**Hand-over after the customer visit: folding pet gate with a door**

The customer runs a chain of home and pet shops. Many of its buyers rent, so they may not drill or clamp anything to a wall. They want a free-standing folding gate that keeps small and medium dogs, up to 15 kg, in one room. It needs a door so that people can walk through with full hands.

What they asked for:

- It closes a 2 m opening in everyday use, and reaches 2.8 m when pulled out straight.
- It is at least 500 mm high, with no opening a dog could push its head through: 65 mm at most.
- The doorway is at least 650 mm clear, with nothing to step over higher than 30 mm. The door opens at least 90 degrees.
- One free hand works the door, with less than 20 N at the finger. A dog that pushes, pulls or lifts the door must not get it open.
- A dog leans on the gate with about 20 N at the top, and must not tip it. It also puts its forepaws on the top edge, with 100 N downwards.
- Folded, with everything that belongs to it, the gate fits a space of 900 x 700 x 140 mm behind a cupboard. One person carries it, so 6.5 kg at most.

It lives indoors, on hard floors and carpet, through heated winters and damp summers. It gets wet muzzles and a damp cloth. It should be white, to go with painted woodwork.

Volume is 20,000 a year. It is a middle-priced product: it should look like furniture, but the buyer compares prices.

We are a furniture maker with saws, moulders, routers, presses, a spray line and packing. Our regular suppliers cover boards, upholstery, glass, castings, tube and sheet metal, turned and headed parts, mouldings and stock hardware.

The designer's answer:

## What holds up a gate that is fixed to nothing

Only its own weight and its footprint resist a dog. Leaning with 20 N at 600 mm height gives 12 N·m. At about 5 kg (49 N), the floor contact must reach 12 / 49 = 245 mm from the centre of gravity. A zigzag gives that for nothing, but a straight line does not.

## How many panels, and what each choice costs

| Choice | Alternative | Why it loses |
|---|---|---|
| Four panels, 800 x 600 x 20 mm | Three panels | At the 900 mm storage limit they reach 2.7 m, not 2.8 m |
| | Five panels | A fifth panel, 2.3 dm³ of wood, weighs about 1.2 kg if the wood is dense: 5.9 + 1.2 = 7.1 kg, over 6.5 |
| Hinges on the faces | Leaves between the edges | The panels close face to face, with no room for latches |
| Feet that lift off | Fixed crosswise feet | 550 mm feet stop the panels from folding flat |
| Doorway with a sill only | Sill and header | A header at 600 mm has to be stepped over |
| Door resting on the sill when shut | Door hanging from its hinges | It loads the post with 3.4 N·m day and night, and the latches drift out of line |
| Flat swing hooks | Surface bolts | A bolt higher than 6.2 mm holds the stack open |

Hinge leaves lie on the front at the first and third joints and on the back at the middle one, so the panels fold like a concertina. Each joint has two 60 mm hinges. The stack is 4 x 20 + 3 x 6.2 = 98.6 mm thick.

## Standing in a zigzag and in a line

With 90 degrees between panels, the gate spans 2.34 m and its floor contact lies 288 mm either side of the centre of gravity. Without its lift-off feet (0.9 dm³, 0.4 kg) it tips at 46 N x 288 / 600 = 22 N. To hold 20 N it must weigh at least 4.3 kg that way, so the spruce must not be too light.

Pulled out straight, it would stand on 20 mm rails and fall at a touch. Each middle panel therefore gets a foot, 550 mm long, that drops over its bottom rail. The notch is 20.6 mm wide for a 20 mm rail. Four paint films of 0.04 mm leave 0.44 mm, but a rail that takes up 5% moisture in a damp summer swells by about 20 x 5 x 0.3% = 0.3 mm. Whether the foot then still lifts off by hand is to be tested, and the notch widened if it sticks. It passes between the slats, which stand 57 mm apart.

Feet of 300 mm would reach 147 mm and hold 12 N, not 20 N. At 49 N, holding 20 N takes 2 x (245 + 3 for the round end + 8 for the panel's lean) = 512 mm. At 550 mm the feet reach 264 mm with the panel leaning, and hold 51 N x 264 / 600 = 22 N. The lightest gate that the zigzag allows, 4.3 + 0.4 = 4.7 kg (46 N), still holds 20 N. People can trip over feet this long, so they must stand clear of the doorway. In a shallow zigzag, with each panel at 35 degrees to the gate's line, they would have to reach 245 / cos 35 = 299 mm a side, about 100 mm into the doorway. The gate must therefore stand either with 90 degrees or less between panels, or straight; an opening wider than 2.34 m gets the straight line, overlapping the wall at the end without the door. In a straight line the feet stand about 440 mm beside the doorway, off the way through. A leaflet in the box, still to be made, must show these two stances, with the feet on in the straight line only.

Bare paint on a smooth floor, with a friction of 0.3, would let the zigzag slide at about 14 N, before it tips. Holding 20 N takes 20 / 46 = 0.43. Self-adhesive grips of soft polyurethane, 40 x 15 x 1.5 mm, therefore sit under both ends of each bottom rail, the sill and the feet. I expect a friction of at least 0.5 from them on a clean, dry floor; dusty and damp floors and carpet are to be tested.

## A doorway without a header

Two posts are dowelled on a 25 mm sill that lies on its 1.5 mm grips. The clear width is 750 mm. The door, 743 x 563 mm, hangs 12 mm above the sill, with a 2 mm gap at the hinges and 5 mm at the latches.

A moulded shoe under the free corner rests on the sill and takes half the door's 9 N. On closing, its 35 degree ramp lifts a door that hangs up to 9 mm low. A lip then meets the sill's front face and stops the door flush.

When the door is open, the slender sill twists. I estimate that from about 25 degrees the shoe's round lip glides on the floor. The lip reaches 19 mm below the door, so it touches before the paint does.

## Latches thinner than a hinge barrel

The folded panels leave 6.2 mm between them, and the latches stand 5.75 mm high. Each hook turns on a flanged bush that its screw clamps solid, so the hook does not turn on the screw itself. As spruce shrinks, the clamping eases; whether the screw stays tight in use is to be tested. A wave washer rubs on the hook and keeps it raised. One hand can therefore lift the upper hook, then the lower, then pull the door.

The keeper is a spool with a coned groove, which draws in a door standing up to 1.6 mm in or out. The hook's nose is undercut, so lifting the door does not cam the hook off.

A 20 N push at the door's free top corner puts 20 x (600 - 140) / (510 - 140) = 25 N on the upper hook. At 22.5 mm reach, over the 4.0 mm³ section modulus beside the pivot hole, that is 140 MPa, against a yield of 355 MPa.

## One strip of wood for every frame

Rails, stiles, posts and sill share one 25 x 20 mm section with 2 mm rounded edges. Nine slats a panel leave 57 mm gaps, and eight in the door leave 59 mm. Eight in a panel would leave 65.6 mm, over the limit.

The gate holds 10.8 dm³ of wood. Beech at 0.70 kg/dm³ would bring it to 7.9 kg with the steel, which is too heavy. Spruce at 0.45 gives 4.9 + 0.3 = 5.2 kg. I allow 5.9 kg for dense boards.

## Materials and processes at 20,000 a year

| Piece | Material | Process | What it asks of the shape |
|---|---|---|---|
| Rails, door rails | Spruce, white paint | Moulded strip, crosscut, mortised and bored on a CNC router | Mortise corners with a cutter's radius |
| Sill, stiles, posts | Spruce, white paint | Same strip, crosscut, bored in jigs | Square ends, one dowel pattern |
| Slats | Spruce, white paint | Moulded strip, crosscut | Edges that match the mortise |
| Feet | Spruce, white paint | Sawn and routed from board, edges rounded from both faces | Round inside corners, grain lengthwise |
| Latch hooks | S355 sheet, 1.52 mm, black | Pierced and blanked in one stroke, tumbled | Rounded corners, no thin webs |
| Bushes | C10C, zinc | Cold-headed | Flange only twice the wire's diameter |
| Keepers | 11SMnPb30, zinc | Turned from 12 mm bar | Groove open to a blade |
| Door shoe | PA6, white | Injection moulded | Cored out, no undercut |

Bought parts are 36 beech dowels of 6 x 35 mm, 8 narrow butt hinges, 54 countersunk wood screws, 2 spacer washers, 2 wave washers and 12 polyurethane floor grips. The wave washers are stainless, because the hook would rub a coating off.

## Order of assembly

1. Glue dowels, uprights and slats into a bottom rail, then press on the top rail. Build three panels and the door this way.
2. Dowel the two posts on the sill. Stick two grips under the sill, each panel's bottom rail and each foot.
3. Screw the shoe under the door, and hang the door in its surround.
4. Hinge the panels together, front and back in turn.
5. Screw on the keepers. At each pivot add spacer washer, hook, wave washer, bush and screw.
6. Stand the gate up and, for a straight line, drop the feet over the rails.

## Check against the brief

| Target | Verdict |
|---|---|
| 2 m in use, 2.8 m straight | Met: 2.34 m and 3.21 m |
| Height 500 mm | Met: 602 mm |
| Openings up to 65 mm | Met: 59 mm at the widest, in the door |
| Doorway 650 mm, step 30 mm, 90 degrees | Met, but in the zigzag only with the next panel's foot taken off: 726 mm with the door at 90 degrees, 746 mm between hinge barrels and latch post when wide open; 26.5 mm; 194 degrees, as long as no wall is in the way and the next panel stands at 90 degrees or more to the doorway |
| Folded 900 x 700 x 140 mm | Met: 808 x 602 x 119 mm with the feet laid on the stack |
| 6.5 kg | Met: 5.2 kg, 5.9 kg with dense wood |
| 20 N lean without tipping | Missed while the folds are free, since an end panel gives way at 3 N; with folds that hold, the gate tips at 22 N in the zigzag and in a straight line |
| 100 N on the top edge | To be tested. A top rail between two slats sees 1.6 MPa at a mortise. As a panel stands on grips at its ends only, its two rails also bend together between them, which adds up to 50 x 760 / 4 / 1250 mm³ = 7.6 MPa; spruce bears both, together 9.2 MPa against a characteristic 24 MPa for C24. The shoe presses on the sill with 100 N / 37 mm² = 2.7 MPa, about what spruce bears across the grain, so it may leave a dent; the shoe must be made wider |
| One hand, under 20 N | To be tested; I estimate 6 N a hook. The lower one, 140 mm above the floor, makes the user stoop, which is hard with full hands; a link that lifts both hooks from the top has to be worked out |
| Door stays shut when pushed, pulled or lifted | The hook bears a 20 N push, at 140 MPa against 355 MPa; the whole door is to be tested |
| Damp summers, heated winters, wet muzzles, damp cloth | Not shown: a moisture-resistant glue and paint system have to be chosen and tested, and the hooks need a finish that does not rub off on the keepers |
| Middle price | Not costed |

Weak spots, of which I accept only the last two:

- Even on its grips, with a friction of 0.5, an end panel pushed at its free edge swings at about 0.5 x 12 N / 2 = 3 N, unless it stands against a wall. The folds must hold their angle, both straight and at the angles of the zigzag; how they do so has to be worked out. Like a straight bar, the stiff gate still turns when pushed at one end with about 0.41 x 0.5 x 46 = 9 N, so both ends must also bear against a wall; where it can stand like that and still open its door 90 degrees has to be worked out. Whether the end panels then hold a dog has to be tested.
- The open door runs on its shoe instead of hanging clear of the floor. How it runs on carpet is to be tested.
- Worn in the zigzag, the next panel's foot would stop the door and reach 236 mm into the line of the doorway. The feet therefore stay off in the everyday zigzag, which holds 22 N without them; people can trip if someone leaves them on, so a foot that cannot stay on in the zigzag has to be worked out. Between walls 2 m apart, the joint beside the door must stay at 90 degrees and the other panels fold tighter.
- The 2 mm gap at the door's hinges leaves little for careless hanging.
- In a straight line a panel leans about 1.5 degrees before its foot takes hold.

The model below stands in a straight line, with its feet on. It still has free folds. I hold back its release until they hold and the place of both ends is worked out, since the gate can otherwise fall or let the dog out, and until the other changes and tests named above are done.

design.py (build123d, millimetres) builds the pieces and their assembly, and ends with product, the parts list, where each made piece names the folder of its shop programs. Its other words: bodies: what moves as one, the first standing still; joins: how the copies of a body hold; joints: a tree, each at 0 in the pose drawn; after: joints that move first; loose: taken away before the rest moves; stops: copies that meet at the end of a range; order: each copy with the way it comes from, and how far; show: about six seconds of the product at work; carries: the load of its use; yearly: how many are made in a year; spec: the ratings, loads, sizes and flows of such a product; turn: leaves its place by turning.

FILE: design.py
"""Free-standing folding pet gate: a door panel and three slatted panels in a straight line, with two feet."""
from math import asin, degrees

from build123d import *

# Panels
PANEL_W, PANEL_H, THICK = 800, 600, 20
FRAME_W, EDGE_R = 25, 2  # one moulded section for rails, stiles and posts
STILE_L, POST_L = PANEL_H - 2 * FRAME_W, PANEL_H - FRAME_W
SLAT_W, SLAT_T, SLAT_R = 20, 10, 2.5
SLATS, DOOR_SLATS = 9, 8
GAP = 2  # between hinged edges
ZIGZAG = 0  # each panel against the gate's line: drawn straight, with the feet on; 45 in everyday use, without them
MORTISE_DEPTH, MORTISE_PLAY, SLAT_ENTRY = 10, 0.2, 9.5
DOWEL_D, DOWEL_L, DOWEL_PLAY, DOWEL_PITCH, DOWEL_DEPTH = 6, 35, 0.1, 11, 19

# Door
SILL_GAP, LATCH_GAP = 12, 5
DOOR_Z = FRAME_W + SILL_GAP
DOOR_W, DOOR_H = PANEL_W - 2 * FRAME_W - GAP - LATCH_GAP, PANEL_H - DOOR_Z
DOOR_STILE_L, DOOR_MID = DOOR_H - 2 * FRAME_W, DOOR_Z + DOOR_H / 2

# The shoe under the door's free corner runs up on the sill, carries the shut door there, and stops it flush by its lip
SHOE_W, SHOE_SEAT, SHOE_WALL, POCKET_L, SHOE_DRAFT = 10, 6.5, 2.5, 17.5, 1
LIP_T, LIP_END, LIP_H, LIP_R = 3.2, 2.9, 7, 1.4  # its round end glides on the floor when the door is wide open
TAB_L, TAB_R, SHOE_SCREWS = 50, 5, (32, 48)  # screws from the door's free edge, clear of the dowels
SHOE_HOLES = [Pos(-x, 0, -SHOE_WALL) * Rot(180, 0, 0) for x in SHOE_SCREWS]
SHOE_PROFILE = [  # y, z, radius: lip, seat, and a ramp of 35 degrees that picks up a door hanging 9 too low
    (-THICK / 2 - LIP_T, 0, 0), (-THICK / 2 - LIP_END, -SILL_GAP - LIP_H, LIP_R), (-THICK / 2, -SILL_GAP - LIP_H, LIP_R),
    (-THICK / 2, -SILL_GAP, 1.5), (SHOE_SEAT - THICK / 2, -SILL_GAP, 2), (THICK / 2, -SHOE_WALL, 0), (THICK / 2, 0, 0)]

# Narrow butt hinges, screwed on the faces
HINGE_L, HINGE_W, HINGE_INSET = 60, 24, 112
HINGE_Z = (HINGE_INSET, PANEL_H - HINGE_INSET)
LEAF_T, BARREL_D, PIN_D, KNUCKLES, HINGE_PLAY = 1.4, 6.2, 3, 5, 0.1
AXIS_Y = (THICK + BARREL_D) / 2  # folded panels lie one barrel apart, with the latches between them
SCREW_D, HINGE_SCREW_L, LATCH_SCREW_L = 2.5, 16, 20
CLEAR_D, HEAD_D, PILOT_D, PILOT_DEPTH = 2.7, 5, 1.7, 16.5  # for 2.5 countersunk wood screws
SCREW_EDGE, SCREW_ROW = 7.5, (-22.5, 0, 22.5)  # from the wood's edge, and along a leaf
SCREW_X = GAP / 2 + SCREW_EDGE

# Latches
LATCH_Z = (140, 510)
PIVOT_EDGE = 10  # from the door's free edge
REACH = PIVOT_EDGE + LATCH_GAP + SCREW_EDGE  # pivot to keeper
EYE, NECK, NOSE, FLANGE_D = 9, 6.5, 8, 10  # the hook's half widths and length past the keeper; the bush's head
HOOK_T = 1.52  # 16 gauge
BUSH_D, BUSH_L, FLANGE_T, BUSH_R = 5, 2.25, 1.5, 0.2
HOOK_HOLE = BUSH_D + 0.4
SLOT_IN, SLOT_OUT = REACH - 3.8, REACH + 4.8  # flanks: the nose clears a keeper that stands 1.1 off either way
WASHER_BORE, WASHER_D, WASHER_T = 3.2, 12, 2  # carries the hook above the hinge leaf beside it
WAVE_BORE, WAVE_D, WAVE_T = 5.3, 10, 0.5  # DIN 137 M5, stainless, since the hook would rub a coat off
STUD_H, KEEPER_D = WASHER_T + BUSH_L + FLANGE_T, 12
GROOVE_Z, GROOVE_W = WASHER_T - 0.3, 2.2  # the keeper's groove, in the hook's plane
LAND_D, LEAD_IN = 9, 1.3  # its flanks are flat where the hook bears, and coned further out
HOOK_SLOT = [  # the nose is undercut, so that a pull or a lift on the door draws the hook shut; flared below
    (REACH - 7, -EYE, 2), (SLOT_IN, -3, 3), (SLOT_IN, BUSH_D / 2, BUSH_D / 2),
    (SLOT_OUT, BUSH_D / 2, BUSH_D / 2), (SLOT_OUT, -2, BUSH_D / 2),
    (SLOT_OUT - 2, -5.5, 2), (SLOT_OUT, -EYE, 1.4)]
HOOK_OUTLINE = [  # x, y, radius
    (-EYE, -EYE, 7), (REACH / 2, -NECK, 5), *HOOK_SLOT, (REACH + NOSE, -EYE, 1.4),
    (REACH + NOSE, EYE, 5), (REACH - 6, EYE, 5), (REACH / 2, NECK, 5), (-EYE, EYE, 7)]

# Feet
FOOT_L, FOOT_H, FOOT_X, ARCH_H = 550, 80, 25, 10
NOTCH_W, NOTCH_H, NOTCH_R = THICK + 0.6, FRAME_W + 1, 3.5  # still a slip fit when painted and swollen
NOTCH_MOUTH = 3  # above the floor: the cheeks reach nearly down the whole rail
FOOT_HALF = [  # half the outline from crown to notch: along, up, radius
    (25, FOOT_H, 50), (55, 65, 50), (92, 59, 35), (122, 36, 40), (FOOT_L / 2, 27, 15), (FOOT_L / 2, 0, 3),
    (112, 0, 80), (72, ARCH_H, 80), (NOTCH_W / 2, NOTCH_MOUTH, 2.5), (NOTCH_W / 2, NOTCH_H, NOTCH_R)]
FOOT_OUTLINE = [(-x, y, r) for x, y, r in FOOT_HALF] + FOOT_HALF[::-1]

# Self-adhesive grips under the ends of bottom rails, sill and feet
GRIP_L, GRIP_W, GRIP_T = 40, 15, 1.5


def stile_xs(width):
    return [side * (width - FRAME_W) / 2 for side in (-1, 1)]


def dowel_xs(width):
    return [x + side * DOWEL_PITCH / 2 for x in stile_xs(width) for side in (-1, 1)]


def slat_xs(width, count):
    """Equal gaps from stile to stile."""
    pitch = (width - 2 * FRAME_W + SLAT_W) / (count + 1)
    return [(i - (count - 1) / 2) * pitch for i in range(count)]


def hinge_pilots(side, mid):
    """(x, z) of the hinge screws along one edge of an upright whose middle is at height mid."""
    return [(side * (FRAME_W / 2 - SCREW_EDGE), z + dz - mid) for z in HINGE_Z for dz in SCREW_ROW]


# Uprights: length, dowelled ends, pilot holes in the front face
POST_MID = FRAME_W + POST_L / 2
STILE = (STILE_L, (-1, 1), hinge_pilots(-1, PANEL_H / 2))
END_STILE = (STILE_L, (-1, 1), [])
HINGE_POST = (POST_L, (-1,), hinge_pilots(1, POST_MID))
LATCH_POST = (POST_L, (-1,), hinge_pilots(1, POST_MID) + [(SCREW_EDGE - FRAME_W / 2, z - POST_MID) for z in LATCH_Z])
DOOR_HINGE_STILE = (DOOR_STILE_L, (-1, 1), hinge_pilots(-1, DOOR_MID))
DOOR_LATCH_STILE = (DOOR_STILE_L, (-1, 1), [(FRAME_W / 2 - PIVOT_EDGE, z - DOOR_MID) for z in LATCH_Z])


def rail(length, slats):
    with BuildPart() as part:
        with BuildSketch(Plane.YZ):
            RectangleRounded(THICK, FRAME_W, EDGE_R, align=(Align.CENTER, Align.MAX))
        extrude(amount=length / 2, both=True)
        with Locations([(x, 0) for x in dowel_xs(length)]):
            Hole(DOWEL_D / 2, DOWEL_DEPTH)
        if slats:
            with BuildSketch(), Locations([(x, 0) for x in slat_xs(length, slats)]):
                RectangleRounded(SLAT_W + MORTISE_PLAY, SLAT_T + MORTISE_PLAY, SLAT_R + MORTISE_PLAY / 2)
            extrude(amount=-MORTISE_DEPTH, mode=Mode.SUBTRACT)
    return part.part


def upright(length, ends, pilots):
    with BuildPart() as part:
        with BuildSketch():
            RectangleRounded(FRAME_W, THICK, EDGE_R)
        extrude(amount=length / 2, both=True)
        with Locations([(0, 0, end * length / 2) for end in ends]), GridLocations(DOWEL_PITCH, 0, 2, 1):
            Hole(DOWEL_D / 2, DOWEL_DEPTH)
        if pilots:
            with Locations(Plane.XZ.offset(THICK / 2)), Locations(pilots):
                Hole(PILOT_D / 2, PILOT_DEPTH)
    return part.part


def slat(clear_length):
    with BuildPart() as part:
        with BuildSketch():
            RectangleRounded(SLAT_W, SLAT_T, SLAT_R)
        extrude(amount=clear_length / 2 + SLAT_ENTRY, both=True)
    return part.part


def make_rail():
    return rail(PANEL_W, SLATS)


def make_door_rail():
    return rail(DOOR_W, DOOR_SLATS)


def make_door_bottom_rail():
    with BuildPart() as part:
        add(make_door_rail())
        with Locations([(DOOR_W / 2 - x, 0, -FRAME_W) for x in SHOE_SCREWS]):
            Hole(PILOT_D / 2, PILOT_DEPTH)
    return part.part


def make_sill():
    return rail(PANEL_W, 0)


def make_stile():
    return upright(*STILE)


def make_end_stile():
    return upright(*END_STILE)


def make_hinge_post():
    return upright(*HINGE_POST)


def make_latch_post():
    return upright(*LATCH_POST)


def make_door_hinge_stile():
    return upright(*DOOR_HINGE_STILE)


def make_door_latch_stile():
    return upright(*DOOR_LATCH_STILE)


def make_slat():
    return slat(STILE_L)


def make_door_slat():
    return slat(DOOR_STILE_L)


def rounded_outline(corners):
    with BuildSketch() as outline:
        Polygon([(x, y) for x, y, _ in corners], align=None)
        for x, y, radius in corners:
            if radius:
                fillet(outline.vertices().sort_by_distance((x, y, 0))[0], radius)
    return outline.sketch


def make_foot():
    with BuildPart() as part:
        extrude(rounded_outline(FOOT_OUTLINE), amount=THICK / 2, both=True)
        fillet(part.faces().filter_by(Axis.Z).edges(), EDGE_R)
    return part.part


def make_door_shoe():
    """Its origin is on the door's underside, at the free edge."""
    middle = Plane.YZ.offset(-SHOE_W / 2)
    with BuildPart() as pocket:
        with BuildSketch(), Locations((-SHOE_W / 2, -THICK / 2)):
            RectangleRounded(SHOE_W - 2 * SHOE_WALL, POCKET_L, 1, align=(Align.CENTER, Align.MIN))
        extrude(amount=SHOE_WALL - SILL_GAP, taper=SHOE_DRAFT)
        with BuildSketch(middle), Locations((0, SHOE_WALL)):
            add(rounded_outline(SHOE_PROFILE))
        extrude(amount=SHOE_W, both=True, mode=Mode.INTERSECT)
    with BuildPart() as part:
        with BuildSketch(middle):
            add(rounded_outline(SHOE_PROFILE))
        extrude(amount=SHOE_W / 2, both=True)
        draft(part.faces().filter_by(Axis.X), Plane.XY, -SHOE_DRAFT)
        with BuildSketch(), Locations((-SHOE_W / 2, 0)):
            tab = Rectangle(TAB_L, THICK, align=(Align.MAX, Align.CENTER))
            fillet(tab.vertices().group_by(Axis.X)[0], TAB_R)
        extrude(amount=-SHOE_WALL)
        add(pocket, mode=Mode.SUBTRACT)
        with Locations(SHOE_HOLES):
            CounterSinkHole(CLEAR_D / 2, HEAD_D / 2, counter_sink_angle=90)
    return part.part


def make_latch_hook():
    with BuildPart() as part:
        extrude(rounded_outline(HOOK_OUTLINE), amount=HOOK_T)
        Hole(HOOK_HOLE / 2)
    return part.part


def make_latch_bush():
    with BuildPart() as part:
        with BuildSketch():
            Circle(BUSH_D / 2)
        extrude(amount=BUSH_L)
        with BuildSketch(Plane.XY.offset(BUSH_L)):
            Circle(FLANGE_D / 2)
        extrude(amount=FLANGE_T)
        fillet(part.edges().filter_by(GeomType.CIRCLE).sort_by(Axis.Z)[1:], BUSH_R)
        with Locations((0, 0, BUSH_L + FLANGE_T)):
            CounterSinkHole(CLEAR_D / 2, HEAD_D / 2, counter_sink_angle=90)
    return part.part


def make_keeper():
    rim, land, neck, upper = KEEPER_D / 2, LAND_D / 2, BUSH_D / 2, GROOVE_Z + GROOVE_W
    with BuildPart() as part:
        with BuildSketch(Plane.XZ):
            Polygon((0, 0), (rim, 0), (rim, GROOVE_Z - LEAD_IN), (land, GROOVE_Z), (neck, GROOVE_Z), (neck, upper),
                    (land, upper), (rim, upper + LEAD_IN), (rim, STUD_H), (0, STUD_H), align=None)
        revolve(axis=Axis.Z)
        with Locations((0, 0, STUD_H)):
            CounterSinkHole(CLEAR_D / 2, HEAD_D / 2, counter_sink_angle=90)
    return part.part


def leaf(side):
    """Half a hinge about the z axis, its back at +y. The half at -x has the outer knuckles and the pin."""
    pitch = HINGE_L / KNUCKLES
    with BuildPart() as part:
        with BuildSketch():
            Circle(BARREL_D / 2)
            with Locations((side * HINGE_W / 4, (BARREL_D - LEAF_T) / 2)):
                Rectangle(HINGE_W / 2, LEAF_T)
        extrude(amount=HINGE_L / 2, both=True)
        with Locations([(0, 0, (i - KNUCKLES // 2) * pitch) for i in range(side < 0, KNUCKLES, 2)]):
            Box(BARREL_D + 4 * HINGE_PLAY, 2 * BARREL_D, pitch + HINGE_PLAY, mode=Mode.SUBTRACT)
        if side < 0:
            Cylinder(PIN_D / 2, HINGE_L)  # the pin is staked in rolled knuckles; drawn as one with them
        else:
            Hole((PIN_D + HINGE_PLAY) / 2)
        with Locations(Plane.XZ.offset(LEAF_T - BARREL_D / 2)), Locations([(side * SCREW_X, z) for z in SCREW_ROW]):
            CounterSinkHole(CLEAR_D / 2, HEAD_D / 2, counter_sink_angle=90)
    return part.part


def make_hinge_leaf():
    return leaf(-1)


def make_hinge_flap():
    return leaf(1)


def make_screw(length):
    r, head_r, point = SCREW_D / 2, HEAD_D / 2, 1.2 * SCREW_D
    with BuildPart() as part:
        with BuildSketch(Plane.XZ):
            Polygon((0, 0), (0, -length), (0.1, -length), (r, point - length), (r, r - head_r), (head_r, 0), align=None)
        revolve(axis=Axis.Z)
        with PolarLocations(0, 2, angular_range=180):  # cross recess
            Box(SCREW_D, 0.6, 1.6, mode=Mode.SUBTRACT)
    return part.part


def make_washer(bore, outside, thickness):
    with BuildPart() as part:
        with BuildSketch():
            Circle(outside / 2)
            Circle(bore / 2, mode=Mode.SUBTRACT)
        extrude(amount=thickness)
    return part.part


def make_dowel():
    with BuildPart() as part:
        Cylinder((DOWEL_D - DOWEL_PLAY) / 2, DOWEL_L)  # without its flutes
        chamfer(part.edges().filter_by(GeomType.CIRCLE), 0.8)
    return part.part


def make_grip():
    """Its origin is on the face that sticks to the wood."""
    with BuildPart() as part:
        Box(GRIP_L, GRIP_W, GRIP_T, align=(Align.CENTER, Align.CENTER, Align.MAX))
    return part.part


# Places. A panel's origin is under its middle, a grip's thickness above the floor; the middle joint is on the z axis.
FRONT_L, FRONT_R, BACK_L, BACK_R = [
    Pos(side * (PANEL_W + GAP) / 2, y) for y in (-AXIS_Y, AXIS_Y) for side in (-1, 1)]  # hinge axes
ROUND = Rot(0, 0, 180)
P2 = Pos(0, 0, GRIP_T) * Rot(0, 0, -ZIGZAG) * BACK_R.inverse()
P3 = Pos(0, 0, GRIP_T) * Rot(0, 0, ZIGZAG) * BACK_L.inverse()
P1 = P2 * FRONT_L * Rot(0, 0, 2 * ZIGZAG) * FRONT_R.inverse()
P4 = P3 * FRONT_R * Rot(0, 0, -2 * ZIGZAG) * FRONT_L.inverse()
PLAIN = [p * Pos(0, 0, PANEL_H / 2) for p in (P2, P3, P4)]
# Panel 3 is hinged the other way about: its stiles go in end over end, so that their pilot holes lie under the hinges
HANDED = [p * Rot(turn, 0, 0) for p, turn in zip(PLAIN, (0, 180, 0))]
DOOR = P1 * Pos((GAP - LATCH_GAP) / 2, 0, DOOR_MID)
DOOR_AXIS = DOOR * Pos(-(DOOR_W + GAP) / 2, -AXIS_Y, -DOOR_MID)
HINGE_LINES = [(DOOR_AXIS, DOOR_AXIS), (P1 * FRONT_R, P2 * FRONT_L),
               (P3 * BACK_L * ROUND, P2 * BACK_R * ROUND), (P3 * FRONT_R, P4 * FRONT_L)]
LEAVES = [a * Pos(0, 0, z) for a, _ in HINGE_LINES for z in HINGE_Z]
FLAPS = [b * Pos(0, 0, z) for _, b in HINGE_LINES for z in HINGE_Z]
OUTWARD = Rot(90, 0, 0)  # turns a piece's z axis out of the front face
PIVOTS = [DOOR * Pos(DOOR_W / 2 - PIVOT_EDGE, -THICK / 2, z - DOOR_MID) * OUTWARD for z in LATCH_Z]
KEEPERS = [p * Pos(REACH, 0) for p in PIVOTS]
SHOE = DOOR * Pos(DOOR_W / 2, 0, -DOOR_H / 2)
FEET = [p * Plane.YZ.location for p in (P2 * Pos(FOOT_X, 0), P3 * Pos(-FOOT_X, 0))]
GRIPS = [p * Pos(side * (PANEL_W - GRIP_L) / 2, 0) for p in (P2, P3, P4, P1) for side in (-1, 1)]
GRIPS += [p * Pos(side * ((FOOT_L - GRIP_L) / 2 - 3), 0) * Rot(-90, 0, 0)  # up to the foot's round end
          for p in FEET for side in (-1, 1)]


def rail_places(middle, stile_length):
    """The inner faces of the bottom and the top rail."""
    return [middle * Rot(turn, 0, 0) * Pos(0, 0, -stile_length / 2) for turn in (0, 180)]


def screw_places(leaves, side):
    return [p * Pos(side * SCREW_X, BARREL_D / 2 - LEAF_T, z) * OUTWARD for p in leaves for z in SCREW_ROW]


RAILS = [r for p in PLAIN for r in rail_places(p, STILE_L)]
DOOR_RAILS = rail_places(DOOR, DOOR_STILE_L)
SILL = P1 * Pos(0, 0, FRAME_W)

if __name__ == "__main__":
    panel_rail, stile, foot = make_rail(), make_stile(), make_foot()
    panel_slat, door_slat, dowel = make_slat(), make_door_slat(), make_dowel()
    hinge_leaf, hinge_flap, hinge_screw = make_hinge_leaf(), make_hinge_flap(), make_screw(HINGE_SCREW_L)
    hook, bush, keeper, latch_screw = make_latch_hook(), make_latch_bush(), make_keeper(), make_screw(LATCH_SCREW_L)
    washer = make_washer(WASHER_BORE, WASHER_D, WASHER_T)
    wave_washer = make_washer(WAVE_BORE, WAVE_D, WAVE_T)  # its waves press on hook and flange; drawn flat
    grip = make_grip()
    (left, right), (door_left, door_right) = stile_xs(PANEL_W), stile_xs(DOOR_W)
    assembly = Compound(children=[
        *[p * panel_rail for p in RAILS],  # Rail
        *[p * Pos(left, 0) * stile for p in HANDED],  # Stile
        *[p * Pos(right, 0) * ROUND * stile for p in HANDED[:2]],  # Stile
        PLAIN[2] * Pos(right, 0) * make_end_stile(),  # End stile-1
        *[p * Pos(x, 0) * panel_slat for p in PLAIN for x in slat_xs(PANEL_W, SLATS)],  # Slat
        SILL * make_sill(),  # Sill-1
        P1 * Pos(left, 0, POST_MID) * make_hinge_post(),  # Hinge post-1
        P1 * Pos(right, 0, POST_MID) * make_latch_post(),  # Latch post-1
        DOOR_RAILS[0] * make_door_bottom_rail(),  # Door bottom rail-1
        DOOR_RAILS[1] * make_door_rail(),  # Door rail-1
        DOOR * Pos(door_left, 0) * make_door_hinge_stile(),  # Door hinge stile-1
        DOOR * Pos(door_right, 0) * make_door_latch_stile(),  # Door latch stile-1
        *[DOOR * Pos(x, 0) * door_slat for x in slat_xs(DOOR_W, DOOR_SLATS)],  # Door slat
        *[p * Pos(x, 0) * dowel for p in RAILS + [SILL] for x in dowel_xs(PANEL_W)],  # Dowel
        *[p * Pos(x, 0) * dowel for p in DOOR_RAILS for x in dowel_xs(DOOR_W)],  # Dowel
        *[p * hinge_leaf for p in LEAVES],  # Hinge leaf
        *[p * hinge_flap for p in FLAPS],  # Hinge flap
        *[p * hinge_screw for p in screw_places(LEAVES, -1) + screw_places(FLAPS, 1)],  # Hinge screw
        SHOE * make_door_shoe(),  # Door shoe-1
        *[SHOE * p * hinge_screw for p in SHOE_HOLES],  # Shoe screw
        *[p * washer for p in PIVOTS],  # Washer
        *[p * Pos(0, 0, WASHER_T) * hook for p in PIVOTS],  # Latch hook
        *[p * Pos(0, 0, WASHER_T + HOOK_T) * wave_washer for p in PIVOTS],  # Wave washer
        *[p * Pos(0, 0, WASHER_T) * bush for p in PIVOTS],  # Latch bush
        *[p * keeper for p in KEEPERS],  # Keeper
        *[p * Pos(0, 0, STUD_H) * latch_screw for p in PIVOTS + KEEPERS],  # Latch screw
        *[p * foot for p in FEET],  # Foot
        *[p * grip for p in GRIPS],  # Grip
    ])


def batch(piece, size, n):
    """The names of the n-th set of copies, counted from 0."""
    return [f"{piece}-{n * size + i + 1}" for i in range(size)]


# Glued frames: rails from the bottom up, the dowels of each rail, the two uprights, the slats
FRAMES = {
    "panel 2": (batch("Rail", 2, 0), (0, 1), ["Stile-1", "Stile-4"], batch("Slat", SLATS, 0)),
    "panel 3": (batch("Rail", 2, 1), (2, 3), ["Stile-2", "Stile-5"], batch("Slat", SLATS, 1)),
    "panel 4": (batch("Rail", 2, 2), (4, 5), ["Stile-3", "End stile-1"], batch("Slat", SLATS, 2)),
    "surround": (["Sill-1"], (6,), ["Hinge post-1", "Latch post-1"], []),
    "door": (["Door bottom rail-1", "Door rail-1"], (7, 8), ["Door hinge stile-1", "Door latch stile-1"],
             batch("Door slat", DOOR_SLATS, 0))}
HINGED = [("surround", "door"), ("surround", "panel 2"), ("panel 3", "panel 2"), ("panel 3", "panel 4")]
UP = [0, 0, 1]


def front(place):
    return -place.y_axis.direction


def put(copies, way=UP, travel=40):
    return {"put": copies, "from": list(way), "travel": travel}


bodies, joins, order = {}, [], []
for name, (rails, dowel_sets, uprights, slats) in FRAMES.items():
    dowels = [batch("Dowel", 4, n) for n in dowel_sets]
    bodies[name] = rails + uprights + slats + sum(dowels, [])
    for bar, four in zip(rails, dowels):
        joins += [[copy, bar, "glue"] for copy in four + uprights + slats]
        joins += [[copy, uprights[i // 2], "glue"] for i, copy in enumerate(four)]
    steps = [{"put": rails[:1]}, put(dowels[0]), put(uprights + slats)]
    order.append({"group": name, "steps": steps + ([put(dowels[1]), put(rails[1:])] if slats else [])})
for copies in (["Door shoe-1"], batch("Shoe screw", 2, 0)):  # screwed on before the door is hung
    bodies["door"] += copies
    order[-1]["steps"].append(put(copies, [0, 0, -1]))
for n, foot_name in enumerate(("left foot", "right foot"), 1):
    bodies[foot_name] = [f"Foot-{n}"]
    order.append({"group": foot_name, "steps": [{"put": [f"Foot-{n}"]}]})
for n, group in enumerate([g for g in order if g["group"] != "door"]):  # the first piece of each stands on the grips
    grips = batch("Grip", 2, n)
    bodies[group["group"]] += grips
    joins += [[copy, group["steps"][0]["put"][0], "glue"] for copy in grips]
    group["steps"].append(put(grips, [0, 0, -1]))

# The hinges are screwed on with the panels laid out straight
order.append({"put": ["@surround"]})
for n, added in enumerate(("door", "panel 2", "panel 3", "panel 4")):
    halves = batch("Hinge leaf", 2, n), batch("Hinge flap", 2, n)
    screws = [batch("Hinge screw", 2 * len(SCREW_ROW), k) for k in (n, n + len(HINGED))]
    ways = [front(p) for p in HINGE_LINES[n]]
    order.append(put(["@" + added], travel=PANEL_H + 20))
    order += [put(list(hinge), (ways[0] + ways[1]).normalized()) for hinge in zip(*halves)]
    for body, half, row, way in zip(HINGED[n], halves, screws, ways):
        bodies[body] += half + row
        order.append(put(row, way))

order += [put(batch("Keeper", 2, 0), front(P1)), put(batch("Latch screw", 2, 1), front(P1)),
          put(batch("Washer", 2, 0), front(P1)),
          *[put([hook], front(P1)) | {"turn": {"at": list(p.position), "axis": list(front(P1)), "angle": 90}}
            for hook, p in zip(batch("Latch hook", 2, 0), PIVOTS)],
          *[put(batch(piece, 2, 0), front(P1)) for piece in ("Wave washer", "Latch bush", "Latch screw")]]
order += [{"put": ["@" + name], "path": [[0, 0, 2 * FRAME_W], list(front(p) * FOOT_L)]}
          for name, p in (("left foot", P2), ("right foot", P3))]

for piece in ("Washer", "Wave washer", "Latch bush", "Latch screw"):
    bodies["door"] += batch(piece, 2, 0)
bodies["surround"] += batch("Keeper", 2, 0) + batch("Latch screw", 2, 1)
bodies |= {"lower hook": ["Latch hook-1"], "upper hook": ["Latch hook-2"]}

FOLDED = 180 - 2 * ZIGZAG
OVERRUN = 5  # past straight, until the edges meet
FOLD = [-2 * ZIGZAG - OVERRUN, FOLDED]  # flat only with the feet off; floor friction keeps the angle
DOOR_SWING = 194  # until the door's face meets the hinge post
HOOK_TURN = int(360 - degrees(asin((EYE + BUSH_D / 2) / REACH)))  # until the hook's back meets the keeper
UNLATCHED, LATCHED = ({"lower hook": angle, "upper hook": angle} for angle in (90, 0))
# A foot is lifted off the rail, drawn out between the slats and carried away: a wide arc and a long slide
LIFT_CENTRE = Pos(0, FOOT_H / 2, -PANEL_W / 2)
FOOT_LIFT, FOOT_AWAY = 4.5, 2 * PANEL_W  # degrees, mm; the grips clear the rail too
WOODEN = ["Rail", "Stile", "End stile", "Slat", "Sill", "Hinge post", "Latch post",
          "Door rail", "Door bottom rail", "Door hinge stile", "Door latch stile", "Door slat", "Foot"]
WOOD = "spruce"
HINGE = {"bought": f"narrow butt hinge {HINGE_L} x {HINGE_W}", "material": "steel DC01", "finish": "zinc steel"}


def hinge_joint(name, on, moves, place, axis, swing, **more):
    return {"name": name, "type": "hinge", "on": on, "moves": moves, "at": list(place.position),
            "axis": list(axis), "range": swing, **more}


product = {
    "name": "Folding pet gate with door",
    "yearly": 20000,
    "pieces": {
        **{name: {"folder": name.lower().replace(" ", "_"), "material": WOOD, "finish": "white paint"} for name in WOODEN},
        "Latch hook": {"folder": "latch_hook", "material": "structural steel S355", "finish": "black paint"},
        "Latch bush": {"folder": "latch_bush", "material": "cold-heading steel C10C", "finish": "zinc steel"},
        "Keeper": {"folder": "keeper", "material": "free-cutting steel 11SMnPb30", "finish": "zinc steel"},
        "Door shoe": {"folder": "door_shoe", "material": "PA6", "finish": "white plastic"},
        "Hinge leaf": HINGE,
        "Hinge flap": HINGE,
        "Hinge screw": {"bought": f"WOOD {SCREW_D}x{HINGE_SCREW_L}", "finish": "zinc steel"},
        "Shoe screw": {"bought": f"WOOD {SCREW_D}x{HINGE_SCREW_L}", "finish": "zinc steel"},
        "Latch screw": {"bought": f"WOOD {SCREW_D}x{LATCH_SCREW_L}", "finish": "zinc steel"},
        "Washer": {"bought": f"spacer washer {WASHER_BORE} x {WASHER_D} x {WASHER_T}",
                   "material": "steel DC01", "finish": "zinc steel"},
        "Wave washer": {"bought": "DIN137 M5", "material": "stainless spring steel 301", "finish": "stainless"},
        "Grip": {"bought": f"self-adhesive grip {GRIP_L} x {GRIP_W} x {GRIP_T}",
                 "material": "polyurethane rubber", "finish": "white plastic"},
        "Dowel": {"bought": f"fluted beech dowel {DOWEL_D} x {DOWEL_L}", "material": "beech", "finish": "beech"}},
    "bodies": bodies,
    "joins": joins,
    "joints": [
        hinge_joint("left fold", "panel 2", "surround", P2 * FRONT_L, UP, FOLD),
        hinge_joint("middle fold", "panel 2", "panel 3", P2 * BACK_R, UP, FOLD),
        hinge_joint("right fold", "panel 3", "panel 4", P3 * FRONT_R, [0, 0, -1], FOLD),
        # From about 25 degrees the sill twists until the shoe glides on the floor, with under 4 N; a rigid axis
        hinge_joint("door", "surround", "door", DOOR_AXIS, [0, 0, -1], [0, DOOR_SWING], after=UNLATCHED),
        *[hinge_joint(name, "door", name, p, front(P1), [0, HOOK_TURN], holds_by=[f"Wave washer-{n}", f"Latch hook-{n}"])
          for n, (name, p) in enumerate(zip(LATCHED, PIVOTS), 1)],
        *[{"name": name, "type": "turn-slide", "on": on, "moves": name, "axis": list(-p.x_axis.direction),
           "at": list((p * LIFT_CENTRE).position), "range": {"turn": [0, FOOT_LIFT], "slide": [0, FOOT_AWAY]},
           "after": {name + ".turn": FOOT_LIFT}, "loose": True}
          for name, on, p in zip(("left foot", "right foot"), ("panel 2", "panel 3"), FEET)]],
    "stops": [{"joint": "door", "at": 0, "between": ["Door shoe-1", "Sill-1"]},
              *[{"joint": name, "at": 0, "between": [f"Latch hook-{n}", f"Keeper-{n}"]} for n, name in enumerate(LATCHED, 1)]],
    "order": order,
    "show": [
        {"move": UNLATCHED, "seconds": 0.5},
        {"move": {"door": 100}, "seconds": 1.2},
        {"move": {"door": 0}, "seconds": 1.2},
        {"move": LATCHED, "seconds": 0.5},
        {"move": {"left foot.turn": FOOT_LIFT, "right foot.turn": FOOT_LIFT}, "seconds": 0.5},
        {"move": {"left foot.slide": PANEL_W, "right foot.slide": PANEL_W}, "seconds": 1},
        {"move": {"left fold": 90, "middle fold": 90, "right fold": 90}, "seconds": 1.4},  # the everyday zigzag
        {"move": {"left fold": 0, "middle fold": 0, "right fold": 0}, "seconds": 1.4},
        {"move": {"left foot.slide": 0, "right foot.slide": 0}, "seconds": 1},
        {"move": {"left foot.turn": 0, "right foot.turn": 0}, "seconds": 0.5}],
    "carries": [{"on": [top], "newtons": 100} for top in ("Rail-2", "Door rail-1")],  # a dog's forepaws on a top rail
    "spec": {"size": [None, None, PANEL_H + GRIP_T], "grams": 5900,
             "loads": [{"on": "Door rail-1", "newtons": 20, "way": list(front(P1))}]},  # a dog leans on the latched door
}
